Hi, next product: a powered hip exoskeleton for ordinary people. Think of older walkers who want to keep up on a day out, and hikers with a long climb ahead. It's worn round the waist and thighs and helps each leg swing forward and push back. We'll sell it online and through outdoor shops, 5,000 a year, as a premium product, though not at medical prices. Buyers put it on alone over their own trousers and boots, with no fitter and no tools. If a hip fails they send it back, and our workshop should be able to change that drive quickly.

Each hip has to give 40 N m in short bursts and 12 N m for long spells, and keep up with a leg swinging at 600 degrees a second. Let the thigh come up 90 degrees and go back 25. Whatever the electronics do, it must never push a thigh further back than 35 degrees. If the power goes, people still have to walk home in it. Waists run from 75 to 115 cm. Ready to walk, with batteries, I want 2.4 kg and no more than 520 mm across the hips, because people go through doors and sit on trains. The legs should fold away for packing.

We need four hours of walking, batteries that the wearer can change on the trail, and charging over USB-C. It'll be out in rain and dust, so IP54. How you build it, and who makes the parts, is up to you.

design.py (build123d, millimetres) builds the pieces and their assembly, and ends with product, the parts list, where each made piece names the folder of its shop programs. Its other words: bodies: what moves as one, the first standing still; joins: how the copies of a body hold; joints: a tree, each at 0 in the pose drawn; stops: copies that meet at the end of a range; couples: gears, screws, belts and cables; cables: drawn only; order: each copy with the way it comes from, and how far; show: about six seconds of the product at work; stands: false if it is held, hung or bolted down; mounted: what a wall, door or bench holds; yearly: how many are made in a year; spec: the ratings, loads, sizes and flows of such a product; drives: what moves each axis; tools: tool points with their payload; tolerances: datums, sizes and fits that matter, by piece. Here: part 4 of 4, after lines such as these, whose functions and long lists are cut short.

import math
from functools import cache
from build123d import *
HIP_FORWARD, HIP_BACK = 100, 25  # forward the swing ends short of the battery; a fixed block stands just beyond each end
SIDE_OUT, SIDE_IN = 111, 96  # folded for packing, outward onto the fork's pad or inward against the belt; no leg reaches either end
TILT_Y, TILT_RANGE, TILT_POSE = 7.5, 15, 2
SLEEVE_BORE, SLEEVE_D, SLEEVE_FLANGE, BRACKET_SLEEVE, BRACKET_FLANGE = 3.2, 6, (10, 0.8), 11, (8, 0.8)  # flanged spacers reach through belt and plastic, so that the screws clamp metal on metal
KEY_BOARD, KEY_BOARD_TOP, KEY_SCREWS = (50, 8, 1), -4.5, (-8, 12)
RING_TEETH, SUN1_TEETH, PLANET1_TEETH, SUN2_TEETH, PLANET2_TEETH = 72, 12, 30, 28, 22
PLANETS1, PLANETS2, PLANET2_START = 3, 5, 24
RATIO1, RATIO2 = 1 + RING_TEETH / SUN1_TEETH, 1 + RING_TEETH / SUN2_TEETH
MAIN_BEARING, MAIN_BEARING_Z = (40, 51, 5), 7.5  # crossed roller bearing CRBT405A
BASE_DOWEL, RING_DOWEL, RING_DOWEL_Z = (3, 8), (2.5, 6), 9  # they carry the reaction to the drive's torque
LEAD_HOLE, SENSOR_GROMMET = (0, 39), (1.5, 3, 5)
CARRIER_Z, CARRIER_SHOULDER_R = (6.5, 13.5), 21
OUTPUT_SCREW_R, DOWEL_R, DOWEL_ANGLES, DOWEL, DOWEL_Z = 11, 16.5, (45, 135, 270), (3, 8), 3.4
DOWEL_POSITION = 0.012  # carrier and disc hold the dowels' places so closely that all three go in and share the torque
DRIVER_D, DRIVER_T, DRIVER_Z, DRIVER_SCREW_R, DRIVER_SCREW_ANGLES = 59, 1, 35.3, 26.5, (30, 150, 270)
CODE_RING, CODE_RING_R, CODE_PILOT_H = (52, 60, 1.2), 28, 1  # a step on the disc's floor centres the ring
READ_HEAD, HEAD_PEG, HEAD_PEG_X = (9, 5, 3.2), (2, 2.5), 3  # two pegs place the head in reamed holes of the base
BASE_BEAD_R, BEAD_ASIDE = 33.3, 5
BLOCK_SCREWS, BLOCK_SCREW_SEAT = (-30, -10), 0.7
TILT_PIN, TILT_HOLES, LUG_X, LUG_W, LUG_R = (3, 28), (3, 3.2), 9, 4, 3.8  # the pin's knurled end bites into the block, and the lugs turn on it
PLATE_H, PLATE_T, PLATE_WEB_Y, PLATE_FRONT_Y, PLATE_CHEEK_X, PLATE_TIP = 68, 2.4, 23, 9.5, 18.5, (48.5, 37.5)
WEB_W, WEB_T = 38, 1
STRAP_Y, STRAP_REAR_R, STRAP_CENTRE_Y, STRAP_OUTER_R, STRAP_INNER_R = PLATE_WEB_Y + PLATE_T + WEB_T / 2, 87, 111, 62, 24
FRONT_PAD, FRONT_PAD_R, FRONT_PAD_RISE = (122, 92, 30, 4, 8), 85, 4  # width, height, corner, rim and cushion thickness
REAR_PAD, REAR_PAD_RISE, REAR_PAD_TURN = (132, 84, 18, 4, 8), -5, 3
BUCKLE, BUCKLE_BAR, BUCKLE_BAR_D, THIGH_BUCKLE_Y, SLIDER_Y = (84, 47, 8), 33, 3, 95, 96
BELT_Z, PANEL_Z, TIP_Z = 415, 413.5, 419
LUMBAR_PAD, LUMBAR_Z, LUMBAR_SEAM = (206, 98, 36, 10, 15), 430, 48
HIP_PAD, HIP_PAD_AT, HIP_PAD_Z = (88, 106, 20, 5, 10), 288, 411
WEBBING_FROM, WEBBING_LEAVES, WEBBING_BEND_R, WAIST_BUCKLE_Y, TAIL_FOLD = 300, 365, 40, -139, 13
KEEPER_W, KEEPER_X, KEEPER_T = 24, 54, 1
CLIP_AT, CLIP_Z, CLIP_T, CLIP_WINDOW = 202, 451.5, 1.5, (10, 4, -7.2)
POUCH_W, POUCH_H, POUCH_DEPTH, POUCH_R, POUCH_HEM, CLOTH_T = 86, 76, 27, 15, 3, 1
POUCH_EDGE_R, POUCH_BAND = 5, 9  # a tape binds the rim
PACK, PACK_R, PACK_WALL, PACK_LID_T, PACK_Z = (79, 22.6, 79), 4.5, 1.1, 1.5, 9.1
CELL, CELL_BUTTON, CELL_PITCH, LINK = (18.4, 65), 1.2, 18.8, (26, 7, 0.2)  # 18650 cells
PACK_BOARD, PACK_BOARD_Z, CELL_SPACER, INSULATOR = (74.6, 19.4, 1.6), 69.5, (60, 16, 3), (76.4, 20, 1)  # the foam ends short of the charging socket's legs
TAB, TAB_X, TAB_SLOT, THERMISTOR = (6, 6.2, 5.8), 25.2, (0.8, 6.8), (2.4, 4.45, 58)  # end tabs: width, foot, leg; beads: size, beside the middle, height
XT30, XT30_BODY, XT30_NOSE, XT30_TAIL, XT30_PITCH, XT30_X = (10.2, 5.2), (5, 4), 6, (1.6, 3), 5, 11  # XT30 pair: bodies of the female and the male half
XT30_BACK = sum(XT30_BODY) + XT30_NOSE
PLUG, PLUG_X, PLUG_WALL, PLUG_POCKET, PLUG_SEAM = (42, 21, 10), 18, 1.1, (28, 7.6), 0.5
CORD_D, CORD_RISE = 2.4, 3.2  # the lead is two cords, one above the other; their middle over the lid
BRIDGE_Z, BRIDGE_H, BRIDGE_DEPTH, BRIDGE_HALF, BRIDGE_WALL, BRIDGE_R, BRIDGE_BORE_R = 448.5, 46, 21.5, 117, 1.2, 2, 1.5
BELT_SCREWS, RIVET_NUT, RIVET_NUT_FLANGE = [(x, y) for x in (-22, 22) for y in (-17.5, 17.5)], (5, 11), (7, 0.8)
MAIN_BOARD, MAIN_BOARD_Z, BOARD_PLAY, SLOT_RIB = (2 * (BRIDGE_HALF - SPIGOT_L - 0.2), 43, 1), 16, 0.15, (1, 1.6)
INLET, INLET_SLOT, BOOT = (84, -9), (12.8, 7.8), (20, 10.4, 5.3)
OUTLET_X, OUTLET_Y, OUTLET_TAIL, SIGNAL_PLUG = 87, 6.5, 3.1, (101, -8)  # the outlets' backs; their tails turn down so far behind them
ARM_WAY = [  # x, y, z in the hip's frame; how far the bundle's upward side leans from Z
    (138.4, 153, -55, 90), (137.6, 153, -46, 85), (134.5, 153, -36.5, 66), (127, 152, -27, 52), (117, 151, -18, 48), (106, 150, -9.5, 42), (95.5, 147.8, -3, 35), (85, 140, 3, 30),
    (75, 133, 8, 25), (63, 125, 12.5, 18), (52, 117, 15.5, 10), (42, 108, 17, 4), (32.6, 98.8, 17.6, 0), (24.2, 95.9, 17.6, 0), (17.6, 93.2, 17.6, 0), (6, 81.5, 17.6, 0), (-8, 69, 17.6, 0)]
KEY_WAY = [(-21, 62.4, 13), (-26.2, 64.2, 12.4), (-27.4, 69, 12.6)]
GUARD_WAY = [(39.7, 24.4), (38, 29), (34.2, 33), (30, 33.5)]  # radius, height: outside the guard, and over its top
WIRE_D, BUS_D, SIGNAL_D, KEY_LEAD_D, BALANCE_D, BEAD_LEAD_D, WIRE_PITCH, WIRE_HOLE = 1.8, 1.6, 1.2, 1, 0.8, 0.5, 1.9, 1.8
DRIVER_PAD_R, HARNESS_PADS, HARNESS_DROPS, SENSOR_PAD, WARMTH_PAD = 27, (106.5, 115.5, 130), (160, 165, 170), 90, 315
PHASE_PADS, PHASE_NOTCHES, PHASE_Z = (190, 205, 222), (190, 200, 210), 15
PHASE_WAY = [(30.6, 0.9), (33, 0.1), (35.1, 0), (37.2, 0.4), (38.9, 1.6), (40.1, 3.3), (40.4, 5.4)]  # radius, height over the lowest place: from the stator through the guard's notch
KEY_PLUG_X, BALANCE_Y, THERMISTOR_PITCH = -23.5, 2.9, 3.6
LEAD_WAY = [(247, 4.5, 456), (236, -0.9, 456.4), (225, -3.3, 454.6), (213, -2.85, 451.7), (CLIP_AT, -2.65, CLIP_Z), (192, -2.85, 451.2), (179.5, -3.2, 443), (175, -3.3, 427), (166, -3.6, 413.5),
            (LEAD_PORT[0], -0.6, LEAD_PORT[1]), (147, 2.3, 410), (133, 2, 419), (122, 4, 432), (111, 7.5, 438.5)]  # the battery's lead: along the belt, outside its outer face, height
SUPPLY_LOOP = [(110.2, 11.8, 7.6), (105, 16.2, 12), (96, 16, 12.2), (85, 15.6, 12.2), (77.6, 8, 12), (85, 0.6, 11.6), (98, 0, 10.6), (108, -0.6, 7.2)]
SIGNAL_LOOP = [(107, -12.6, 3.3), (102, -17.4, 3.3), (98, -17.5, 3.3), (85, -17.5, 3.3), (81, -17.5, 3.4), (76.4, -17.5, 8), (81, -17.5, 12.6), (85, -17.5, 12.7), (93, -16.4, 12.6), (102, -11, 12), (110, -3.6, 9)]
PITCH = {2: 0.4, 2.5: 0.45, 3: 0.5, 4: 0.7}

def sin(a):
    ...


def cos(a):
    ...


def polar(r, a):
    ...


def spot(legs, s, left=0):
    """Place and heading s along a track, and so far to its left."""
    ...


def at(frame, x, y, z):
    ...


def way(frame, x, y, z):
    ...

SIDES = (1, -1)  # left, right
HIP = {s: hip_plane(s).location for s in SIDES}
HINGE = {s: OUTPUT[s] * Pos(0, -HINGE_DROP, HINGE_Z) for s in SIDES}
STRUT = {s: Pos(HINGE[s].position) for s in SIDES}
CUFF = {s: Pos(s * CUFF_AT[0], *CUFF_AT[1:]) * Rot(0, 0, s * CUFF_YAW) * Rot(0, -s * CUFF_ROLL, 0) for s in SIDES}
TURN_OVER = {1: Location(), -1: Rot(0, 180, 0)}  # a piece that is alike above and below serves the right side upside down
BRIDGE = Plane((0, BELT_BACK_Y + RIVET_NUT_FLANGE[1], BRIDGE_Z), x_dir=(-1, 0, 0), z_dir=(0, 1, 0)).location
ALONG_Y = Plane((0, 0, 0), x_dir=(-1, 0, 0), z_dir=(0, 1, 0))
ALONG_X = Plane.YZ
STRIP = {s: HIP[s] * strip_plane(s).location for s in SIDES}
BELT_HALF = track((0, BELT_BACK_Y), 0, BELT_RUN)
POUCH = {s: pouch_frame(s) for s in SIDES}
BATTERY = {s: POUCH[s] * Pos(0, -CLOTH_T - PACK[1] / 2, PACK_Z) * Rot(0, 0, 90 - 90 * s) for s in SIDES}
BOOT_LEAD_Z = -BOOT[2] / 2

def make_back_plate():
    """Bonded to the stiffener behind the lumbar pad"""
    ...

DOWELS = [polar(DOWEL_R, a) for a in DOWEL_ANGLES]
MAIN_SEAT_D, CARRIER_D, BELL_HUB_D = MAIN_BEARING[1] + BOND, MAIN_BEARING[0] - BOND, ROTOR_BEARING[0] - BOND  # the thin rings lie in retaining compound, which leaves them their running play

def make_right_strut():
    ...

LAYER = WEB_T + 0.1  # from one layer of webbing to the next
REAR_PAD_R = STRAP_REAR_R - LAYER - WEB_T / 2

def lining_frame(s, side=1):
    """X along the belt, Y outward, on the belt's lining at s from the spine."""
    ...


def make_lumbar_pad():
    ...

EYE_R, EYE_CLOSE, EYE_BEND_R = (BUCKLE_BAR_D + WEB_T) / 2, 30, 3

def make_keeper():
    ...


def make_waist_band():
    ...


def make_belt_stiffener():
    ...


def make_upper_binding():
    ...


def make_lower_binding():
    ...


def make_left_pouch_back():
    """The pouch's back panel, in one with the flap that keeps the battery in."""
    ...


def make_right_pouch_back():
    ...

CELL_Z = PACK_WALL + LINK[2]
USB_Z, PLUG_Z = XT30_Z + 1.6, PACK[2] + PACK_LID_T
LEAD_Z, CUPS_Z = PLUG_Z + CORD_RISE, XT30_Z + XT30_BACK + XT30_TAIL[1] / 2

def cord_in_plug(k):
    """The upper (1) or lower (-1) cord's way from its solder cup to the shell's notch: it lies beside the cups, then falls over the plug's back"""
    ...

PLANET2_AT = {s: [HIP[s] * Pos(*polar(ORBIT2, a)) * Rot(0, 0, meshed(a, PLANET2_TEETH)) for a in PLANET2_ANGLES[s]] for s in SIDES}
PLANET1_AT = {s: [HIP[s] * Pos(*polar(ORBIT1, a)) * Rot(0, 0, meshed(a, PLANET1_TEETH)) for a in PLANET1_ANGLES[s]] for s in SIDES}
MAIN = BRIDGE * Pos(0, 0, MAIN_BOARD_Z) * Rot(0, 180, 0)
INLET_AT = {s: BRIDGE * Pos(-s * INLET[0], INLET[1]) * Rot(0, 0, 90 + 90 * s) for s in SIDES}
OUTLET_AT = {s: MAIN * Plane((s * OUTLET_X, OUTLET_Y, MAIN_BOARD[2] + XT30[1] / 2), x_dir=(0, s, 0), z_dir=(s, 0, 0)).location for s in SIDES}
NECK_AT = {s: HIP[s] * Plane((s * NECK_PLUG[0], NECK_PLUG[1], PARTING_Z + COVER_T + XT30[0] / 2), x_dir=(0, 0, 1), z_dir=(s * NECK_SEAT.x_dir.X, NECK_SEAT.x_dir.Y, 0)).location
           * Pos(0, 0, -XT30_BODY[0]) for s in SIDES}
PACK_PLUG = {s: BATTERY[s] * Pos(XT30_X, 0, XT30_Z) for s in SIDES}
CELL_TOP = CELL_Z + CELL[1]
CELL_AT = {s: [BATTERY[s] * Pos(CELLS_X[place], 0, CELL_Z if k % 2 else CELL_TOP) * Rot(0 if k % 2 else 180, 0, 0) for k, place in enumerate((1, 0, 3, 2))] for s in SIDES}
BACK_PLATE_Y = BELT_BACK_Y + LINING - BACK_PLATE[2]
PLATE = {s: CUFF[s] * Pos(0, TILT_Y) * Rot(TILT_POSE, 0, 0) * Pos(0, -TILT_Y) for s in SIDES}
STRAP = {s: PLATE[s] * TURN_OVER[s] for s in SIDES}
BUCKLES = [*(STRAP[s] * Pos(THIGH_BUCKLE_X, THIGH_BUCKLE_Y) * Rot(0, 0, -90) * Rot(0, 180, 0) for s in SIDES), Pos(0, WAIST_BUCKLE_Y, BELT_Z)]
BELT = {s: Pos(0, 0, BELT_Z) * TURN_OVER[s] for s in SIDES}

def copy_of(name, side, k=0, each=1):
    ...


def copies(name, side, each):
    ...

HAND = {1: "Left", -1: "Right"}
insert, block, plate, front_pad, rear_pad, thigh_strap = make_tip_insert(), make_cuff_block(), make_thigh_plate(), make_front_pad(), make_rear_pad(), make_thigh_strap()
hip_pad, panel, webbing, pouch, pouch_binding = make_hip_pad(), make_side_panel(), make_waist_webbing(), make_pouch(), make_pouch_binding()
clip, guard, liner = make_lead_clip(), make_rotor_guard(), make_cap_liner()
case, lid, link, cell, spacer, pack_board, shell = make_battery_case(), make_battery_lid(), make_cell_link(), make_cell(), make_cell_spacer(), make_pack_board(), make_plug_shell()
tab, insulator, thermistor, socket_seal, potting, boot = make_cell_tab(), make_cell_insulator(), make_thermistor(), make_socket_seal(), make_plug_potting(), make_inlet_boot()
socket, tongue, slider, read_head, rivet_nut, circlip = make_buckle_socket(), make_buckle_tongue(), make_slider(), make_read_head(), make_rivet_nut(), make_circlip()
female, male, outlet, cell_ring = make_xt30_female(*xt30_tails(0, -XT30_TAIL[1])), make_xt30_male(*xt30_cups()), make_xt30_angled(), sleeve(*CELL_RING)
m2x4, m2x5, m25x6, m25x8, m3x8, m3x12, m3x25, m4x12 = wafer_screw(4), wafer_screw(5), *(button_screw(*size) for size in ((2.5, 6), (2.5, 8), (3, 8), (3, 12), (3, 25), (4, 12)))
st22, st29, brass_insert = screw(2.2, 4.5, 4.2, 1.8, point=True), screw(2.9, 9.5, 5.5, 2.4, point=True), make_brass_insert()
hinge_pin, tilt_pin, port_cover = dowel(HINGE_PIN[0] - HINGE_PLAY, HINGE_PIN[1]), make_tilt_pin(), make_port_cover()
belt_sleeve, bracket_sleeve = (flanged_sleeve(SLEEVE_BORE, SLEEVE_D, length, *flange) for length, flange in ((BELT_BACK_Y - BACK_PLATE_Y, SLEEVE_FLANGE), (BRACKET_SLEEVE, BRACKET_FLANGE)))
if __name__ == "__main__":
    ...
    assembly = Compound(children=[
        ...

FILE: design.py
        STRUT[-1] * make_right_strut(),  # Right strut-1
        *[CUFF[s] * insert for s in SIDES],  # Tip insert
        *[CUFF[s] * block for s in SIDES],  # Cuff block
        *[CUFF[s] * Pos(0, BLOCK_SCREW_SEAT, z) * Rot(90, 0, 0) * st29 for s in SIDES for z in BLOCK_SCREWS],  # Block screw
        *[CUFF[s] * Pos(-TILT_PIN[1] / 2, TILT_Y) * Rot(0, 90, 0) * tilt_pin for s in SIDES],  # Tilt pin
        *[PLATE[s] * plate for s in SIDES],  # Thigh plate
        *[STRAP[s] * thigh_strap for s in SIDES],  # Thigh strap
        *[PLATE[s] * Pos(0, STRAP_Y + WEB_T / 2, FRONT_PAD_RISE) * Rot(0, 0, 180) * front_pad for s in SIDES],  # Front pad
        *[PLATE[s] * Pos(0, STRAP_CENTRE_Y, REAR_PAD_RISE) * Rot(0, 0, -s * REAR_PAD_TURN) * Pos(0, REAR_PAD_R) * rear_pad for s in SIDES],  # Rear pad
        *[STRAP[s] * Pos(STRAP_REAR_R, SLIDER_Y) * Rot(0, 0, 90) * slider for s in SIDES],  # Slider
        *[p * socket for p in BUCKLES],  # Buckle socket
        *[p * tongue for p in BUCKLES],  # Buckle tongue
        Pos(0, 0, 0) * make_waist_band(),  # Waist band-1
        Pos(0, 0, 0) * make_belt_stiffener(),  # Belt stiffener-1
        Pos(0, 0, 0) * make_upper_binding(),  # Upper binding-1
        Pos(0, 0, 0) * make_lower_binding(),  # Lower binding-1
        Pos(0, BACK_PLATE_Y, BRIDGE_Z) * Location(ALONG_Y) * make_back_plate(),  # Back plate-1
        *[Pos(x, BACK_PLATE_Y, BRIDGE_Z + y) * Rot(-90, 0, 0) * belt_sleeve for x, y in BELT_SCREWS],  # Belt sleeve
        *[Pos(x, BACK_PLATE_Y - SLEEVE_FLANGE[1], BRIDGE_Z + y) * Rot(90, 0, 0) * m3x12 for x, y in BELT_SCREWS],  # Belt screw
        *[Pos(0, 0, CLIP_Z) * lining_frame(CLIP_AT, s) * clip for s in SIDES],  # Lead clip
        *[Pos(0, 0, PANEL_Z) * TURN_OVER[s] * panel for s in SIDES],  # Side panel
        *[BELT[s] * webbing for s in SIDES],  # Waist webbing
        Pos(KEEPER_X, WAIST_BUCKLE_Y - EYE_R + LAYER, BELT_Z) * Rot(0, 90, 0) * make_keeper(),  # Keeper-1
        Pos(0, 0, LUMBAR_Z) * lining_frame(0) * make_lumbar_pad(),  # Lumbar pad-1
        *[Pos(0, 0, HIP_PAD_Z) * TURN_OVER[s] * lining_frame(HIP_PAD_AT) * hip_pad for s in SIDES],  # Hip pad
        POUCH[1] * make_left_pouch_back(),  # Left pouch back-1
        POUCH[-1] * make_right_pouch_back(),  # Right pouch back-1
        *[POUCH[s] * pouch for s in SIDES],  # Pouch
        *[POUCH[s] * Pos(0, 0, POUCH_HEM + POUCH_H - POUCH_BAND / 2) * pouch_binding for s in SIDES],  # Pouch binding
        *[BATTERY[s] * case for s in SIDES],  # Battery case
        *[BATTERY[s] * Pos(-PACK[0] / 2, 0, USB_Z) * Location(ALONG_X) * port_cover for s in SIDES],  # Port cover
        *[BATTERY[s] * lid for s in SIDES],  # Battery lid
        *[p * cell for s in SIDES for p in CELL_AT[s]],  # Cell
        *[p * Pos(0, 0, CELL[1] - CELL_BUTTON) * cell_ring for s in SIDES for p in CELL_AT[s]],  # Cell ring
        *[BATTERY[s] * Pos(x, 0, z) * link for s in SIDES for x, z in ((-CELL_PITCH, PACK_WALL), (CELL_PITCH, PACK_WALL), (0, CELL_TOP))],  # Cell link
        *[BATTERY[s] * Rot(0, 0, a) * Pos(TAB_X + (TAB[1] - TAB_SLOT[0]) / 2 + 0.1, 0, CELL_TOP) * tab for s in SIDES for a in (180, 0)],  # Cell tab
        *[BATTERY[s] * Pos(0, k * THERMISTOR[1], THERMISTOR[2]) * thermistor for s in SIDES for k in (-1, 1)],  # Thermistor
        *[BATTERY[s] * Pos(0, 0, CELL_TOP + LINK[2]) * insulator for s in SIDES],  # Cell insulator
        *[BATTERY[s] * Pos(0, 0, CELL_TOP + LINK[2] + INSULATOR[2]) * spacer for s in SIDES],  # Cell spacer
        *[BATTERY[s] * Pos(0, 0, PACK_BOARD_Z) * pack_board for s in SIDES],  # Pack board
        *[PACK_PLUG[s] * female for s in SIDES],  # Pack socket
        *[BATTERY[s] * socket_seal for s in SIDES],  # Socket seal
        *[PACK_PLUG[s] * male for s in SIDES],  # Lead plug
        *[BATTERY[s] * potting for s in SIDES],  # Plug potting
        *[BATTERY[s] * shell for s in SIDES],  # Plug shell
    ])


# ================================================================ product
def made(folder, material, finish):
    return {"folder": folder, "material": material, "finish": finish}


def bought(name, finish, material, grams):
    return {"bought": name, "finish": finish, "material": material, "grams": grams}


def thread(male, d, z0, z1):
    return {"threads": [{"male": male, "d": d, "pitch": PITCH[d], "from": [0, 0, z0], "to": [0, 0, z1]}]}


SILVER, BLACK, CLOTH, WEBBING = "#9aa1a6 paint", "#18181a plastic", "#3a3a3c fabric", "#48484a fabric"
MOTOR = "frameless outer-rotor motor 6508, 36 slots 42 poles, 14.4 V 150 W, 1.8 N m peak, with a 10 k NTC in its winding"
PIECES = {
    "Bridge": made("bridge", "aluminium 6063-T6", "black paint"),
    "Radio window": made("radio_window", "PC-ABS", BLACK),
    "Inlet boot": made("inlet_boot", "silicone", "black rubber"),
    **{f"{hand} {name}": made(f"{hand.lower()}_{folder}", material, finish) for hand in HAND.values() for name, folder, material, finish in (
        ("housing", "housing", "aluminium A380", SILVER), ("arm cover", "arm_cover", "aluminium A380", "black paint"), ("control strip", "strip", "PC-ABS", BLACK),
        ("belt bracket", "belt_bracket", "PA6-GF30", BLACK), ("output disc", "output_disc", "aluminium 7075-T6", "black paint"),
        ("strut", "strut", "aluminium 7075-T6", SILVER), ("pouch back", "pouch_back", "fabric", CLOTH),
        ("bridge end", "bridge_end", "aluminium A380", "black paint"), ("backing plate", "backing_plate", "PA6-GF30", BLACK))},
    "Cap": made("cap", "aluminium A380", "#55585b paint"),
    "Trim ring": made("trim_ring", "PC-ABS", "#d01018 plastic"),
    "Keypad": made("keypad", "silicone", "#3c3c40 rubber"),
    "Lamp lens": made("lamp_lens", "PC", "clear"),
    "Drive base": made("drive_base", "aluminium A380", "aluminium"),
    "Ring gear": made("ring_gear", "alloy steel 42CrMo4", "steel"),
    "Output carrier": made("output_carrier", "aluminium 7075-T6", "aluminium"),
    "Output planet": made("output_planet", "case-hardening steel 16MnCr5", "steel"),
    "First planet": made("first_planet", "case-hardening steel 16MnCr5", "steel"),
    "First carrier": made("first_carrier", "sintered steel", "steel"),
    "Sun shaft": made("sun_shaft", "case-hardening steel 16MnCr5", "steel"),
    "Bearing shield": made("bearing_shield", "aluminium 6061-T6", "aluminium"),
    "Rotor bell": made("rotor_bell", "aluminium A380", "aluminium"),
    "Rotor guard": made("rotor_guard", "PA6-GF30", BLACK),
    "Tip insert": made("tip_insert", "ABS", BLACK),
    "Cuff block": made("cuff_block", "PA6-GF30", BLACK),
    "Thigh plate": made("thigh_plate", "PA6-GF30", "#333335 plastic"),
    "Thigh strap": made("thigh_strap", "fabric", WEBBING),
    "Front pad": made("front_pad", "foam", "#121212 foam"),
    "Rear pad": made("rear_pad", "foam", "#38383a foam"),
    "Waist band": made("waist_band", "fabric", "#2c2c2e fabric"),
    **{f"{edge} binding": made(f"{edge.lower()}_binding", "fabric", "#2c2c2e fabric") for edge in ("Upper", "Lower")},
    "Belt stiffener": made("belt_stiffener", "ABS", "#262628 plastic"),
    "Back plate": made("back_plate", "aluminium 5052-H32", "aluminium"),
    "Lead clip": made("lead_clip", "TPU", "black rubber"),
    "Side panel": made("side_panel", "fabric", CLOTH),
    "Waist webbing": made("waist_webbing", "fabric", WEBBING),
    "Keeper": made("keeper", "fabric", CLOTH),
    "Lumbar pad": made("lumbar_pad", "foam", "#404042 foam"),
    "Hip pad": made("hip_pad", "foam", "#404042 foam"),
    "Pouch": made("pouch", "fabric", CLOTH),
    "Pouch binding": made("pouch_binding", "fabric", CLOTH),
    "Battery case": made("battery_case", "PC-ABS V0", "#2a2a2c plastic"),
    "Battery lid": made("battery_lid", "PC-ABS V0", "#2a2a2c plastic"),

    "Port cover": made("port_cover", "silicone", "#2a2a2c rubber"),
    "Plug shell": made("plug_shell", "PC-ABS V0", "#2a2a2c plastic"),
    "Cell link": made("cell_link", "steel DC01", "steel"),
    "Cell tab": made("cell_tab", "steel DC01", "steel"),
    "Cell insulator": made("cell_insulator", "PC-ABS V0", BLACK),
    "Socket seal": made("socket_seal", "silicone", "#2a2a2c rubber"),
    "Cell spacer": made("cell_spacer", "foam", "#121212 foam"),
    "Cell": bought("lithium-ion cell 18650, 3.6 V 3000 mAh 20 A, steel can", "#2f7f5f plastic", "steel DC01", 45),
    **{name: made(name.lower().replace(" ", "_"), "FR4", "green") for name in ("Main board", "Driver board", "Key board", "Pack board")},
    **{name: {"bought": size} for name, size in {
        "End screw": "ISO7380 M3x8", "Arm screw": "ISO7380 M4x12", "Base screw": "ISO7380 M2.5x8", "Foot insert": "INSERT M2x3", "Board insert": "INSERT M2x3",
        "Ring screw": "ISO7380 M2.5x8", "Bracket screw": "ISO7380 M3x25", "Belt screw": "ISO7380 M3x12", "Key board screw": "TAPPING 2.2x4.5", "Block screw": "TAPPING 2.9x9.5",
        "Output seal": "ORING 44x1.5", "Tip bearing inner": "BEARING 684", "Tip bearing outer": "BEARING 684"}.items()},
    **{name: bought(f"hardened dowel pin ISO 8734 {d} m6 x {length}, 60 HRC", "steel", "bearing steel 100Cr6", round(d * d * length * 0.0061, 1)) for name, (d, length) in {
        "Dowel": DOWEL, "Base dowel": BASE_DOWEL, "Ring dowel": RING_DOWEL}.items()},
    "Output planet pin": bought("hardened ground parallel pin 4 h6 x 14, 60 HRC", "steel", "bearing steel 100Cr6", 1.4),
    **{name: bought(f"wafer-head screw M2 x {length}", "steel", "stainless steel 304", 0.15) | thread(True, 2, 0, -length) for name, length in (("Driver board screw", 4), ("Guard screw", 5))},
    "Hinge pin": bought("hardened stainless parallel pin 6 f7 x 36", "steel", "stainless steel 420", 7.7),
    "Circlip": bought("stainless circlip for bores DIN 472 8 x 0.8", "steel", "stainless spring steel 301", 0.1) | {"flexible": True},
    "Tilt pin": bought("stainless hinge pin 3 x 28 with one end knurled", "steel", "stainless steel 304", 1.5),
    "Rivet nut": bought("closed-end aluminium rivet nut M3, for a 5 mm hole", "aluminium", "aluminium 5052-H32", 0.4) | thread(False, 3, -RIVET_NUT_FLANGE[1], RIVET_NUT[1] - 1),
    "Belt sleeve": bought("aluminium flanged spacer 3.2 x 6 x 2.5", "black paint", "aluminium 6061-T6", 0.3),
    "Bracket sleeve": bought("aluminium flanged spacer 3.2 x 6 x 11", "black paint", "aluminium 6061-T6", 0.6),
    "Cover screw": {"bought": "ISO7380 M2.5x6", "finish": "blackened steel"},
    "Disc screw": {"bought": "ISO7380 M3x8", "finish": "blackened steel"},
    "Main bearing inner": bought("crossed roller bearing CRBT405A 40 x 51 x 5", "steel", "bearing steel 100Cr6", 14),
    "Main bearing outer": bought("crossed roller bearing CRBT405A 40 x 51 x 5", "steel", "bearing steel 100Cr6", 18),
    "Rotor bearing inner": bought("ball bearing 6700 10 x 15 x 3", "steel", "bearing steel 100Cr6", 0.6),
    "Rotor bearing outer": bought("ball bearing 6700 10 x 15 x 3", "steel", "bearing steel 100Cr6", 0.8),
    "Needle cage": bought("needle roller cage K4x7x7", "steel", "bearing steel 100Cr6", 0.5),
    "Carrier bush": bought("PTFE-lined wrapped bush ISO 3547 4 x 5.5 x 10", "bronze", "phosphor bronze", 0.8),
    "Planet bush": bought("PTFE-lined wrapped bush ISO 3547 5 x 7 x 3", "bronze", "phosphor bronze", 0.4),
    "Hinge bush": bought("PTFE-lined wrapped flanged bush ISO 3547 6 x 8 x 8", "bronze", "phosphor bronze", 1.7),
    "Stator": bought(MOTOR, "copper", "copper", 88),
    "Rotor": bought(MOTOR, "steel", "mild steel S235", 36),
    "Encoder magnet": bought("diametrally magnetised NdFeB disc magnet 6 x 1.5, N35SH, nickel-plated", "steel", "NdFeB", 0.3),
    "Output sensor": bought("absolute magnetic ring encoder read head 3.3 V, with two 2 mm locating pegs", BLACK, "PBT-GF30", 0.4),
    "Code ring": bought("magnetic code ring 52 x 60 x 1.2", "black rubber", "PA6", 3),
    "Buckle socket": bought("dual-adjust side-release buckle 38 mm", BLACK, "acetal (POM)", 8),
    "Buckle tongue": bought("dual-adjust side-release buckle 38 mm", BLACK, "acetal (POM)", 7),
    "Slider": bought("three-bar slider 38 mm", BLACK, "acetal (POM)", 3),
    "Sensor grommet": bought("rubber grommet 1.5 x 3 x 5", "black rubber", "rubber", 0.1),
    **{name: bought("NTC thermistor 10 k, epoxy bead with insulated leads", BLACK, "resin", 0.1) for name in ("Thermistor", "Base thermistor")},
    "Gap filler": bought("two-part thermal gap filler, 3 W/m K, insulating", "grey rubber", "silicone", 2.4),
    "Cap liner": bought("self-adhesive polyester insulating tape 0.1", "yellow plastic", "PET", 0.1),
    "Cell ring": bought("self-adhesive fish-paper insulating ring for 18650 cells", "#4f6b58 plastic", "card", 0.05),
    "Plug potting": bought("potting resin", BLACK, "resin", 1.3),
    **{name: bought(f"XT30 {kind}, 30 A", "yellow plastic", "PA6", 1) for name, kind in {
        "Pack socket": "socket, upright", "Inlet socket": "socket, upright", "Outlet socket": "socket, angled", "Neck socket": "socket for a lead",
        "Lead plug": "plug", "Inlet plug": "plug", "Arm plug": "plug", "Drive plug": "plug"}.items()},
}


def xyz(v):
    return [round(c, 4) for c in v]


def axis(frame, x, y, z):
    return [round(c, 6) for c in way(frame, x, y, z)]


def named(side, *names):
    """That side's copy of each piece; a name in lower case is a left or right piece of its own."""
    return [f"{HAND[side]} {n}-1" if n[0].islower() else copy_of(n, side) for n in names]


def every(name, places):
    return [f"{name}-{k + 1}" for k in range(len(places))]


def body(side, name):
    return f"{HAND[side].lower()} {name}"


def leg_bodies(s):
    return {
        body(s, "output"): [*named(s, "output disc", "Output carrier", "Main bearing inner", "Tip bearing outer", "Code ring", "Circlip"),
                            *copies("Hinge bush", s, 2), *copies("Output planet pin", s, PLANETS2), *copies("Dowel", s, 3), *copies("Disc screw", s, 6)],
        body(s, "strut"): [*named(s, "strut", "Tip insert", "Cuff block", "Tilt pin", "Hinge pin"), *copies("Block screw", s, 2)],
        body(s, "cuff"): named(s, "Thigh plate", "Thigh strap", "Front pad", "Rear pad", "Slider", "Buckle socket", "Buckle tongue"),
        body(s, "first carrier"): named(s, "First carrier", "Carrier bush"),
        body(s, "rotor"): named(s, "Sun shaft", "Rotor bell", "Rotor", "Encoder magnet", "Rotor bearing inner", "Tip bearing inner"),
        **{body(s, f"output planet {k + 1}"): [copy_of(n, s, k, PLANETS2) for n in ("Output planet", "Needle cage")] for k in range(PLANETS2)},
        **{body(s, f"first planet {k + 1}"): [copy_of(n, s, k, PLANETS1) for n in ("First planet", "Planet bush")] for k in range(PLANETS1)}}


def side_joins(s):
    bonded = [  # toughened epoxy, filled to conduct heat under the cap and the thermistor; retaining compound in round seats and round the tenons
        ("arm cover", "housing"), ("bridge end", "housing"), ("Cap", "housing"), ("Trim ring", "housing"), ("control strip", "housing"), ("control strip", "arm cover"), ("Lamp lens", "control strip"),
        ("Neck socket", "arm cover"), ("Output sensor", "Drive base"), ("Stator", "Ring gear"), ("Bearing shield", "Ring gear"), ("Rotor bearing outer", "Bearing shield"),
        ("Rotor bearing inner", "Rotor bell"), ("Main bearing outer", "Drive base"), ("Main bearing inner", "Output carrier"),
        ("Tip bearing outer", "Output carrier"), ("Code ring", "output disc"), ("Rotor", "Rotor bell"), ("Encoder magnet", "Rotor bell"), ("Tip insert", "strut"),
        ("Gap filler", "Cap"), ("Cap liner", "Cap"), ("Base thermistor", "Drive base"), ("Cell spacer", "Cell insulator"), ("Battery lid", "Battery case"), ("Plug potting", "Plug shell"), ("Lead plug", "Plug potting")]
    sealed = [("Drive base", "housing"), ("Drive base", "arm cover")]
    hooked = [("Front pad", "Thigh strap"), ("Rear pad", "Thigh strap"), ("Thigh strap", "Thigh plate")]
    pressed = [("Carrier bush", "First carrier"), ("Rotor bell", "Sun shaft"),
               ("Tip bearing inner", "Sun shaft"), ("Tilt pin", "Cuff block"), ("Port cover", "Battery case"), ("Socket seal", "Pack socket"), ("Inlet boot", "Inlet plug"),
               ("Lead plug", "Pack socket"), ("Inlet plug", "Inlet socket"), ("Arm plug", "Outlet socket"), ("Drive plug", "Neck socket")]
    threaded = [(name, "Thigh strap") for name in ("Buckle socket", "Buckle tongue", "Slider")]
    sewn = [("Waist webbing", "Side panel"), ("pouch back", "Waist webbing"), ("Pouch", "pouch back"), ("Pouch binding", "Pouch")]
    kinds = [(bonded + sealed + hooked, "glue"), (pressed, "press"), (threaded + sewn, "sew"), ([("Pack socket", "Pack board")], "solder"),
             ([("Battery case", "Pouch")], "rests")]  # the flap also shuts over it with hook and loop
    rows = [("Dowel", 3, "Output carrier", "press"), ("Output planet pin", PLANETS2, "Output carrier", "press"),
            ("Hinge bush", 2, "output disc", "press"), ("Base dowel", 2, "housing", "glue"), ("Ring dowel", 3, "Drive base", "glue"),
            ("Foot insert", 3, "Rotor guard", "press"), ("Board insert", 3, "Rotor guard", "press"), ("Cell tab", 2, "Pack board", "solder")]
    shared = [("Side panel", "Waist band-1", "sew"), ("Lead clip", "Belt stiffener-1", "sew"), ("backing plate", "Belt stiffener-1", "glue"),
              ("Inlet socket", "Main board-1", "solder"), ("Outlet socket", "Main board-1", "solder"),
              ("bridge end", "Bridge-1", "glue"),  # a bead of silicone like the drive's; spigot and screws carry the load
              ("Hip pad", "Belt stiffener-1", "glue")]  # self-adhesive hook and loop, so that the pad comes off for washing
    cells = copies("Cell", s, 4)
    bedded = [*zip(copies("Cell ring", s, 4), cells), *((cell, host) for cell in cells for host in named(s, "Battery case", "Cell insulator"))]  # the rings stick; the cells lie in silicone adhesive
    on_cells = [("Cell link", 3, ((0, 0), (0, 1), (1, 2), (1, 3), (2, 0), (2, 3)), "weld"), ("Cell tab", 2, ((0, 1), (1, 2)), "weld"), ("Thermistor", 2, ((0, 0), (1, 3)), "glue")]
    return [*([*named(s, *pair), how] for pairs, how in kinds for pair in pairs),
            *([c, *named(s, host), how] for name, count, host, how in rows for c in copies(name, s, count)),
            *([copy_of("Planet bush", s, k, PLANETS1), copy_of("First planet", s, k, PLANETS1), "press"] for k in range(PLANETS1)),
            *([copy_of(name, s, k, count), copy_of("Cell", s, cell, 4), how] for name, count, pairs, how in on_cells for k, cell in pairs),
            *([*pair, "glue"] for pair in bedded), *([*named(s, name), host, how] for name, host, how in shared)]


def leg_joints(s):
    def hinge(name, on, moves, frame, along=(0, 0, -s), **words):
        return {"name": body(s, name), "type": "hinge", "on": on if on == "frame" else body(s, on), "moves": body(s, moves), "at": xyz(frame.position), "axis": axis(frame, *along), **words}
    return [
        hinge("hip", "frame", "output", HIP[s], range=[-HIP_BACK, HIP_FORWARD]),
        hinge("side hinge", "output", "strut", HINGE[s], (-1, 0, 0), range=[-SIDE_IN, SIDE_OUT], after={body(-s, "side hinge"): SIDE_OUT}, holds_by="load"),  # this and the tilt swing free, and the thigh places them
        hinge("cuff tilt", "strut", "cuff", CUFF[s] * Pos(0, TILT_Y), (1, 0, 0), range=[-TILT_RANGE - TILT_POSE, TILT_RANGE - TILT_POSE], holds_by="load"),
        hinge("first carrier", "frame", "first carrier", HIP[s]),
        hinge("rotor", "frame", "rotor", HIP[s]),
        *(hinge(f"output planet {k + 1}", "output", f"output planet {k + 1}", p) for k, p in enumerate(PLANET2_AT[s])),
        *(hinge(f"first planet {k + 1}", "first carrier", f"first planet {k + 1}", p) for k, p in enumerate(PLANET1_AT[s]))]


def gear_train(s):
    def mesh(follows, drive, ratio, *between):
        return {"follows": body(s, follows), "drive": body(s, drive), "ratio": ratio, "between": list(between), "planet": True}
    ring = copy_of("Ring gear", s)
    return [
        *(mesh(f"output planet {k + 1}", "hip", -RING_TEETH / PLANET2_TEETH, c, ring) for k, c in enumerate(copies("Output planet", s, PLANETS2))),
        mesh("first carrier", "hip", RATIO2, copy_of("First carrier", s), copy_of("Output planet", s, 0, PLANETS2)),
        *(mesh(f"first planet {k + 1}", "first carrier", -RING_TEETH / PLANET1_TEETH, c, ring) for k, c in enumerate(copies("First planet", s, PLANETS1))),
        mesh("rotor", "first carrier", RATIO1, copy_of("Sun shaft", s), copy_of("First planet", s, 0, PLANETS1))]


def lead(d, colour, points, first=None, last=None):
    """A cable on the frame; at each point it runs along the circle through that point and its neighbours."""
    legs = [b - a for a, b in zip(points, points[1:])]
    ways = [w.normalized() for w in (first or legs[0], *(a / a.dot(a) + b / b.dot(b) for a, b in zip(legs, legs[1:])), last or legs[-1])]
    return {"d": d, "finish": f"{colour} rubber", "through": [["frame", xyz(p), xyz(w)] for p, w in zip(points, ways)]}


def along_arm(s, up, aside):
    """A way through the arm from the bridge's end, so far over and beside the middle of the bundle."""
    middles, points = [Vector(*row[:3]) for row in ARM_WAY], []
    for k, (p, (*_, lean)) in enumerate(zip(middles, ARM_WAY)):
        top = Vector(sin(lean), 0, cos(lean))
        x, y, z = p + top * up + (middles[min(k + 1, len(middles) - 1)] - middles[max(k - 1, 0)]).cross(top).normalized() * aside
        points.append(at(HIP[s], s * x, y, z))
    return points


def along_loop(s, loop, up, aside):
    """A way round a loop in the bridge's mouth, so far over and beside its middle."""
    return [at(MAIN, s * x, y + aside, z + up) for x, y, z in loop]


def hip_cables(s):
    hip = lambda x, y, z: at(HIP[s], s * x, y, z)
    radial = lambda r, z, a, aside=0: at(HIP[s] * Rot(0, 0, a), r, aside, z)
    mirrored_radial = lambda r, z, a: hip(*polar(r, a), z)
    signal = lambda y: [at(MAIN, s * (SIGNAL_PLUG[0] + 1), SIGNAL_PLUG[1] - y, MAIN_BOARD[2] + 2 + y / 2), *along_loop(s, SIGNAL_LOOP, y, y)]
    cup_tips, half = XT30_BACK + XT30_TAIL[1], WIRE_PITCH / 2

    def to_driver(k, d):
        """Up the guard's side and round its top: the loop by which the drive is drawn out to be unplugged."""
        drop, pad, r = HARNESS_DROPS[k], HARNESS_PADS[k], GUARD_WAY[2][0] + 0.4 - k * WIRE_PITCH
        way_up = [(40.4, 20.4 - k * WIRE_PITCH, drop - 11), (39.9, 23.6 - k, drop - 2.5), (*GUARD_WAY[1], drop), (35 - k / 2, 32.6 + k / 4, drop - 4)]
        round_top = [(r, 33.4, drop - 14 + (pad - drop + 24) * f) for f in (0, 0.5, 1)]
        return [mirrored_radial(*p) for p in (*way_up, *round_top, (DRIVER_PAD_R + (k == 2), DRIVER_Z - d / 2, pad))]

    cables = []
    for k, (colour, pin) in enumerate((("red", XT30_PITCH / 2), ("black", -XT30_PITCH / 2))):
        j = (2 * k - 1) * s
        cables += [lead(WIRE_D, colour, [at(OUTLET_AT[s], -pin, 0, cup_tips), *along_loop(s, SUPPLY_LOOP, -j * half, j * 0.3), *along_arm(s, half, j * half),
                                         at(NECK_AT[s], pin * 0.8, (0.5 - k + s / 2) * 1.4, -11), at(NECK_AT[s], pin, 0, -XT30_TAIL[1])], way(OUTLET_AT[s], 0, 0, 1)),
                   lead(WIRE_D, colour, [at(NECK_AT[s], pin, 0, cup_tips), at(NECK_AT[s], 1.6 - k * WIRE_PITCH * 1.4, 0, cup_tips + 4), *to_driver(k, WIRE_D)])]
    cables.append(lead(BUS_D, "grey", [*signal(-1.2), *along_arm(s, -half, -half),
                                       *(at(NECK_AT[s], x, s * y, z) for x, y, z in ((-2, -5, -9), (0.5, -5, 2), (-0.6, -4, 13), (-0.7, -2, 21))), *to_driver(2, BUS_D)], way(MAIN, s, 0, 0)))
    for k in (0, 1):  # the key board's lead: two pairs
        cables.append(lead(KEY_LEAD_D, "white", [*signal(0.2 + 1.1 * k), *along_arm(s, -0.55 - 1.1 * k, half), *(hip(x, y, z + 1 - k) for x, y, z in KEY_WAY),
                                                 at(STRIP[s], KEY_PLUG_X, s * (1.1 * k - 0.55), KEY_BOARD_TOP - KEY_BOARD[2] - 1.5)], way(MAIN, s, 0, 0)))
    for a, pad in zip(PHASE_NOTCHES, PHASE_PADS):
        over = [radial(r, z, a + (pad - a) * k / 4) for k, (r, z) in enumerate([*GUARD_WAY, (DRIVER_PAD_R, DRIVER_Z - WIRE_D / 2)])]
        cables.append(lead(WIRE_D, "black", [*(radial(r, PHASE_Z + z, a) for r, z in PHASE_WAY), *over]))
    up_guard = [*((r, PHASE_Z + z) for r, z in PHASE_WAY[2:]), *GUARD_WAY, (DRIVER_PAD_R + 0.6, DRIVER_Z - 0.9)]
    for k in range(4):  # two leads from the thermistor on the base, and two from the one in the winding
        y = (k - 1.5) * 0.8
        start = [radial(BASE_BEAD_R + 0.4 - 0.8 * k, PHASE_Z + 0.2, WARMTH_PAD, 2 - BEAD_ASIDE)] if k < 2 else [radial(r, PHASE_Z + z, WARMTH_PAD, y) for r, z in PHASE_WAY[:2]]
        cables.append(lead(BEAD_LEAD_D, "blue", [*start, *(radial(r, z, WARMTH_PAD, y) for r, z in up_guard)]))
    sensor = [(CODE_RING_R + READ_HEAD[1] / 2, 5.5), (36.2, 6.6), (LEAD_HOLE[1], 10.8), (LEAD_HOLE[1], 15.2), (LEAD_HOLE[1] - 0.3, 22), *GUARD_WAY[1:], (DRIVER_PAD_R + 1, DRIVER_Z - 0.9)]
    return cables + [lead(SIGNAL_D, "white", [radial(r, z, SENSOR_PAD) for r, z in sensor])]


def battery_cables(s):
    pack = lambda x, y, z: at(BATTERY[s], x, y, z)
    belt = [Vector(s * p.X, p.Y, z) for p, z in ((spot(BELT_HALF, place, left)[0], z) for place, left, z in LEAD_WAY)]
    taps = [(0, 0, CELL_TOP + LINK[2], BALANCE_D), *((x, BALANCE_Y, CELL_Z, BALANCE_D) for x in (-CELL_PITCH, CELL_PITCH))]
    beads = [(k * THERMISTOR_PITCH / 2, j * THERMISTOR[1]) for j in (-1, 1) for k in (-1, 1)]
    middles = [pack(PLUG_X + PLUG[0] / 2, 0, LEAD_Z), pack(PLUG_X + PLUG[0] / 2 + 12, s * 1.2, LEAD_Z), *belt, at(INLET_AT[s], BOOT[0] - INLET_SLOT[0] / 2, 0, BOOT_LEAD_Z)]
    outward = [Vector(s * cos(heading + 90), sin(heading + 90)) for heading in (spot(BELT_HALF, place)[1] for place, _, _ in LEAD_WAY)]
    apart = [Vector(0, 0, 1)] * 2 + [(b - a).cross(n).normalized() * -s for a, b, n in zip(middles[1:], middles[3:], outward)] + [Vector(0, 0, 1)]
    in_boot = lambda k: [at(INLET_AT[s], x, -s * k * y, BOOT_LEAD_Z) for x, y in ((XT30[0] / 2 + 2, CORD_D / 2), *([(XT30_PITCH / 2, (XT30_TAIL[0] + CORD_D) / 2)] if k > 0 else []), (-k * XT30_PITCH / 2, CORD_D / 2))]
    return [*(lead(CORD_D, "black", [*(pack(*p) for p in cord_in_plug(k)), *(p + w * k * CORD_D / 2 for p, w in zip(middles, apart)), *in_boot(k)]) for k in (1, -1)),
            *(lead(d, "white", [pack(x, y, z), pack(x, y, PACK_BOARD_Z)]) for x, y, z, d in taps),
            *(lead(BEAD_LEAD_D, "black", [pack(x / 4, y, THERMISTOR[2] + 2), pack(x / 4, y, CELL_TOP - 1), pack(x, y, PACK_BOARD_Z)]) for x, y in beads)]


def put(what, frame=Location(), along=(0, 0, 1), travel=40):
    return {"put": what, "from": axis(frame, *along), "travel": travel}


def group(name, first, steps, *how):
    """Built aside on its first piece, then put in as one."""
    return [{"group": name, "steps": [{"put": first}, *steps]}, put([f"@{name}"], *how)]


OUT, IN = (0, 0, 1), (0, 0, -1)


def drive_steps(s):
    hip, one = HIP[s], lambda *names: named(s, *names)
    return group(body(s, "drive"), one("Drive base"), [
        put(copies("Ring dowel", s, 3), hip, OUT), put(one("Sensor grommet"), hip, IN, 10), put(one("Output sensor"), hip, IN), put(one("Output seal"), hip, OUT),
        *group(body(s, "carrier"), one("Output carrier"), [
            put(copies("Output planet pin", s, PLANETS2), hip, OUT), put(copies("Dowel", s, 3), hip, IN),
            put(one("Tip bearing outer", "Tip bearing inner"), hip, OUT), put(one("Main bearing inner", "Main bearing outer"), hip, IN)], hip, OUT),
        put(one("Ring gear"), hip, OUT), put(copies("Ring screw", s, 6), hip, IN),
        put(copies("Needle cage", s, PLANETS2), hip, OUT), put(copies("Output planet", s, PLANETS2), hip, OUT),
        *group(body(s, "spider"), one("First carrier"), [put(one("Carrier bush"), hip, OUT)], hip, OUT),
        *(step for k in range(PLANETS1) for step in group(body(s, f"planet {k + 1}"), [copy_of("First planet", s, k, PLANETS1)], [put([copy_of("Planet bush", s, k, PLANETS1)], hip, OUT)], hip, OUT)),
        put(one("Base thermistor"), hip, OUT), put(one("Stator"), hip, OUT),
        *group(body(s, "rotor set"), one("Rotor bell"), [  # built on the bench; the shaft swells the hub, so it is pressed in before the bearing is bonded on
            put(one("Rotor"), hip, IN), put(one("Sun shaft"), hip, IN),
            *group(body(s, "shield"), one("Bearing shield"), [put(one("Rotor bearing outer", "Rotor bearing inner"), hip, OUT)], hip, IN),
            put(one("Encoder magnet"), hip, OUT)], hip, OUT),
        *group(body(s, "guard"), one("Rotor guard"), [put(copies("Foot insert", s, 3), hip, IN), put(copies("Board insert", s, 3), hip, OUT)], hip, OUT),
        put(copies("Guard screw", s, 3), hip, IN), put(one("Driver board"), hip, OUT), put(copies("Driver board screw", s, 3), hip, OUT)], hip, IN, 50)


def hip_steps(s):
    hip, one, (front_bush, rear_bush) = HIP[s], lambda *names: named(s, *names), copies("Hinge bush", s, 2)
    into_fork = lambda bush, k: {"put": [bush], "path": [xyz(way(HINGE[s], *move)) for move in ((k * s * 12, 0, 0), (0, -20, 0))]}
    unit, home = group(body(s, "hip unit"), one("housing"), [
        *group(body(s, "keys"), one("control strip"), [
            put(one("Keypad"), STRIP[s], IN), put(one("Lamp lens"), STRIP[s], IN), put(one("Key board"), STRIP[s], IN), put(copies("Key board screw", s, 2), STRIP[s], IN)], hip, IN),
        *group(body(s, "cover"), one("arm cover"), [put(one("Neck socket"), hip, OUT)], hip, IN, 80), put(copies("Cover screw", s, 3), hip, IN),
        put(one("bridge end"), hip, IN), put(copies("Arm screw", s, 2), hip, IN, 20),
        {"put": one("Drive plug"), "path": [xyz(way(NECK_AT[s], 0, 0, 22)), xyz(way(hip, s * 20, -5, 0)), xyz(way(hip, 0, 0, -40))]},
        put(copies("Base dowel", s, 2), hip, IN), *drive_steps(s), put(copies("Base screw", s, 4), hip, IN), put(one("Trim ring"), hip, OUT),
        *group(body(s, "cap"), one("Cap"), [put(one("Cap liner"), hip, IN), {"put": one("Gap filler"), "in_place": "poured"}], hip, OUT),
        *group(body(s, "disc"), one("output disc"), [
            put(one("Code ring"), hip, OUT), into_fork(front_bush, 1), into_fork(rear_bush, -1)], hip, IN),
        put(copies("Disc screw", s, 6), hip, IN)], Location(), (s, 0, 0))
    return [unit, put(one("Arm plug"), OUTLET_AT[s]), home,  # the unit lies beside the bridge while its leads are plugged in; they are then coiled into the mouth
            put(copies("End screw", s, 4)[:2], BRIDGE, IN, 20), put(copies("End screw", s, 4)[2:], BRIDGE, OUT, 20)]


def bridge_steps():
    sockets = [put(named(s, name), MAIN) for s in SIDES for name in ("Inlet socket", "Outlet socket")]
    return [{"put": ["Bridge-1"]}, put(every("Rivet nut", BELT_SCREWS), BRIDGE, IN), put(["Radio window-1"], BRIDGE, OUT),
            *group("controller", ["Main board-1"], sockets, Location(), (1, 0, 0), 2 * BRIDGE_HALF + 10),
            *(step for s in SIDES for step in group(body(s, "inlet"), named(s, "Inlet boot"), [put(named(s, "Inlet plug"), BRIDGE, OUT)], BRIDGE, IN))]


def leg_steps(s):
    cuff, one = CUFF[s], lambda *names: named(s, *names)
    return [*group(body(s, "leg"), one("strut"), [
        *group(body(s, "swivel"), one("Cuff block"), [put(one("Thigh plate"), cuff, (0, 1, 0)), put(one("Tilt pin"), cuff, (1, 0, 0))], cuff, (0, 1, 0)),
        put(copies("Block screw", s, 2), cuff, (0, -1, 0)), put(one("Tip insert"), cuff, (0, -1, 0)),
        put(one("Buckle socket", "Buckle tongue")), put(one("Slider")), {"put": one("Thigh strap"), "in_place": "threaded"},
        put(one("Front pad"), PLATE[s], (0, 1, 0)), put(one("Rear pad"), PLATE[s], (0, -1, 0))], HINGE[s], (0, -1, 0), 20),
        put(one("Hinge pin"), HINGE[s], (s, 0, 0), 50), put(one("Circlip"), HINGE[s], (s, 0, 0), 20)]


def battery_steps(s):
    links, one = copies("Cell link", s, 3), lambda *names: named(s, *names)
    ringed = [step for k, p in enumerate(CELL_AT[s]) for step in group(body(s, f"cell {k + 1}"), [copy_of("Cell", s, k, 4)], [put([copy_of("Cell ring", s, k, 4)], p, OUT, 10)])]
    return [*group(body(s, "battery"), one("Battery case"), [
        *group(body(s, "cells"), links[:2], [*ringed, put(copies("Thermistor", s, 2)), put([links[2], *copies("Cell tab", s, 2)])], Location(), OUT, 90),
        *group(body(s, "insulation"), one("Cell insulator"), [put(one("Cell spacer"))]),
        *group(body(s, "pack board"), one("Pack board"), [put(one("Pack socket")), put(one("Socket seal"))]), put(one("Battery lid")),
        put(one("Port cover"), BATTERY[s], (-1, 0, 0), 10)], Location(), OUT, 90),
        *group(body(s, "plug"), one("Plug shell"), [{"put": one("Plug potting"), "in_place": "poured"}, put(one("Lead plug"), along=IN)])]


def belt_steps():
    steps = [put(["Belt stiffener-1"], travel=140), put(["Upper binding-1"], travel=90), put(["Lower binding-1"], along=IN, travel=90), put(["Back plate-1"], along=(0, -1, 0)), put(["Buckle socket-3", "Buckle tongue-3"])]
    for s in SIDES:
        steps += [put(named(s, "Lead clip"), lining_frame(CLIP_AT, s), (0, -1, 0)), put(named(s, "Side panel"), POUCH[s], (0, -1, 0)), {"put": named(s, "Waist webbing"), "in_place": "threaded"},
                  *group(body(s, "pouch"), named(s, "pouch back"), [put(named(s, "Pouch"), along=IN, travel=90), put(named(s, "Pouch binding"))], POUCH[s], (0, -1, 0))]
    steps += [{"put": ["Keeper-1"], "in_place": "wound"}]
    return [*group("belt", ["Waist band-1"], steps, Location(), OUT, 150), *(put(every(name, BELT_SCREWS), along=(0, -1, 0)) for name in ("Belt sleeve", "Belt screw")),
            *(put(what, HIP[s], IN) for s in SIDES for what in (named(s, "backing plate"), copies("Bracket sleeve", s, 2), copies("Bracket screw", s, 2))), put(["Lumbar pad-1"], along=(0, -1, 0)),
            *(put(named(s, "Hip pad"), TURN_OVER[s] * lining_frame(HIP_PAD_AT), (0, -1, 0)) for s in SIDES)]


def dowel_places(s, z):
    return [{"at": xyz(Vector(s * x, y, z)), "position": DOWEL_POSITION} for x, y in DOWELS]


def stride(s):
    """One leg swings forward while the other pushes off."""
    return {"move": {body(s, "hip"): 52, body(-s, "hip"): -18, body(s, "cuff tilt"): -6, body(-s, "cuff tilt"): 4, body(s, "side hinge"): 3, body(-s, "side hinge"): 3}, "seconds": 0.9}


REST = {body(s, name): 0 for s in SIDES for name in ("hip", "side hinge", "cuff tilt")}
PEAK_TORQUE, RATED_TORQUE = 40, 12

product = {
    "name": "Hip-assist walking exoskeleton",
    "yearly": 5000,
    "pieces": PIECES,

    "bodies": {"frame": ["Bridge-1"], **leg_bodies(1), **leg_bodies(-1)},
    # Screws in metal take medium thread locker, which also seals their holes; the gears run in grease.
    "joins": [*side_joins(1), *side_joins(-1), *([name, "Waist band-1", "sew"] for name in ("Belt stiffener-1", "Upper binding-1", "Lower binding-1")), ["Back plate-1", "Belt stiffener-1", "glue"],
              ["Radio window-1", "Bridge-1", "glue"], *([nut, "Bridge-1", "crimp"] for nut in every("Rivet nut", BELT_SCREWS)),
              ["Keeper-1", "Waist webbing-1", "sew"], ["Buckle tongue-3", "Waist webbing-1", "sew"], ["Buckle socket-3", "Waist webbing-2", "sew"],
              ["Lumbar pad-1", "Belt stiffener-1", "glue"]],  # self-adhesive hook and loop
    "joints": [*leg_joints(1), *leg_joints(-1)],
    "stops": [{"joint": body(s, "cuff tilt"), "at": end - TILT_POSE, "between": named(s, "Thigh plate", "Cuff block")} for s in SIDES for end in (-TILT_RANGE, TILT_RANGE)]
             + [{"joint": body(s, "side hinge"), "at": SIDE_OUT, "between": named(s, "strut", "output disc")} for s in SIDES],
    "couples": [*gear_train(1), *gear_train(-1)],
    "tolerances": {"Drive base": {"features": [{"at": [MAIN_SEAT_D / 2, 0, MAIN_BEARING_Z + 1], "size": "H6"}]},
                   "Output carrier": {"features": [{"at": [CARRIER_D / 2, 0, MAIN_BEARING_Z + 1], "size": "h6"}, *dowel_places(1, CARRIER_Z[0] + 1)]},
                   **{f"{HAND[s]} output disc": {"features": dowel_places(s, CARRIER_Z[0] - 1)} for s in SIDES}},
    "drives": [{"joint": body(s, "hip"), "by": named(s, "Stator", "Rotor"), "rated": RATED_TORQUE, "peak": PEAK_TORQUE, "speed": 600, "brake": False} for s in SIDES],
    "tools": [{"on": copy_of("Thigh plate", s), "at": xyz(at(PLATE[s], 0, PLATE_WEB_Y, 0)), "payload_kg": 3.5} for s in SIDES],  # the share of the thigh's weight that a drive lifts
    # Rails: each 4S pack gives 14.4 V, 22 A for 2 s, through its protection board, 30 A fuse and XT30 plug, by two 1.5 mm2 cords to an XT30 inlet on the main board.
    #   There a two-way switch puts it on the bus of the hip on its side, so that braking current goes back into it; packs end their charge at 16.6 V to have room for it.
    #   In walking one pack feeds both buses through a tie. For more than 11 A a hip both are on and the tie is open: 40 N m at 150 deg/s asks 260 W of each, 21 A.
    #   Should a pack refuse charge, a clamp holds the buses under 19 V with 60 W while the drivers take the braking torque away. A converter makes 3.3 V, 0.3 A for radio, inertial sensor and CAN.
    # Each motor: bus by the red and black 1 mm2 PTFE wires, with an XT30 plug in the bridge and one in the arm's neck, to its driver board; six MOSFETs feed the three phase leads, 10 A rated and 33 A for 2 s.
    # Each driver board makes its own 9 V, 0.05 A for the gates and 3.3 V, 0.1 A, and takes the grey CAN pair and the output sensor's lead; the rotor's encoder sits on it.
    #   The blue leads bring it the thermistors in the winding and on the base; with a third at its MOSFETs they take the current down, and cut it at 130, 48 and 110 C.
    #   One board serves both hips, so that on each one pair of supply pads and one CAN socket stay empty.
    # Stop: no brake. Each key board's white leads go to the main board, where either power key, held for 0.4 s, drops a latch that opens both packs' switches without the program.
    #   The legs then swing free, and the robot draws 50 uA.
    "cables": [cable for s in SIDES for cable in (*battery_cables(s), *hip_cables(s))],
    "order": [
        *bridge_steps(), *hip_steps(1), *hip_steps(-1),
        *leg_steps(1), *leg_steps(-1), *(put(named(s, "belt bracket"), HIP[s], IN) for s in SIDES), *belt_steps(), *battery_steps(1), *battery_steps(-1)],
    "show": [stride(1), stride(-1), stride(1), stride(-1),
             {"move": {**REST, "left hip": 85, "right hip": -18, "left cuff tilt": -10}, "seconds": 1.1},  # up a high step
             {"move": {**REST, "left side hinge": 25, "right side hinge": 25}, "seconds": 1},  # legs apart
             {"move": REST, "seconds": 0.7}],
    "stands": False,
    "mounted": ["Waist band-1"],
    "spec": {"grams": 2400, "volts": 14.4, "ip": 54, "run_hours": 4, "loads": [{"joint": body(s, "hip"), "newton_metres": PEAK_TORQUE} for s in SIDES]},
}
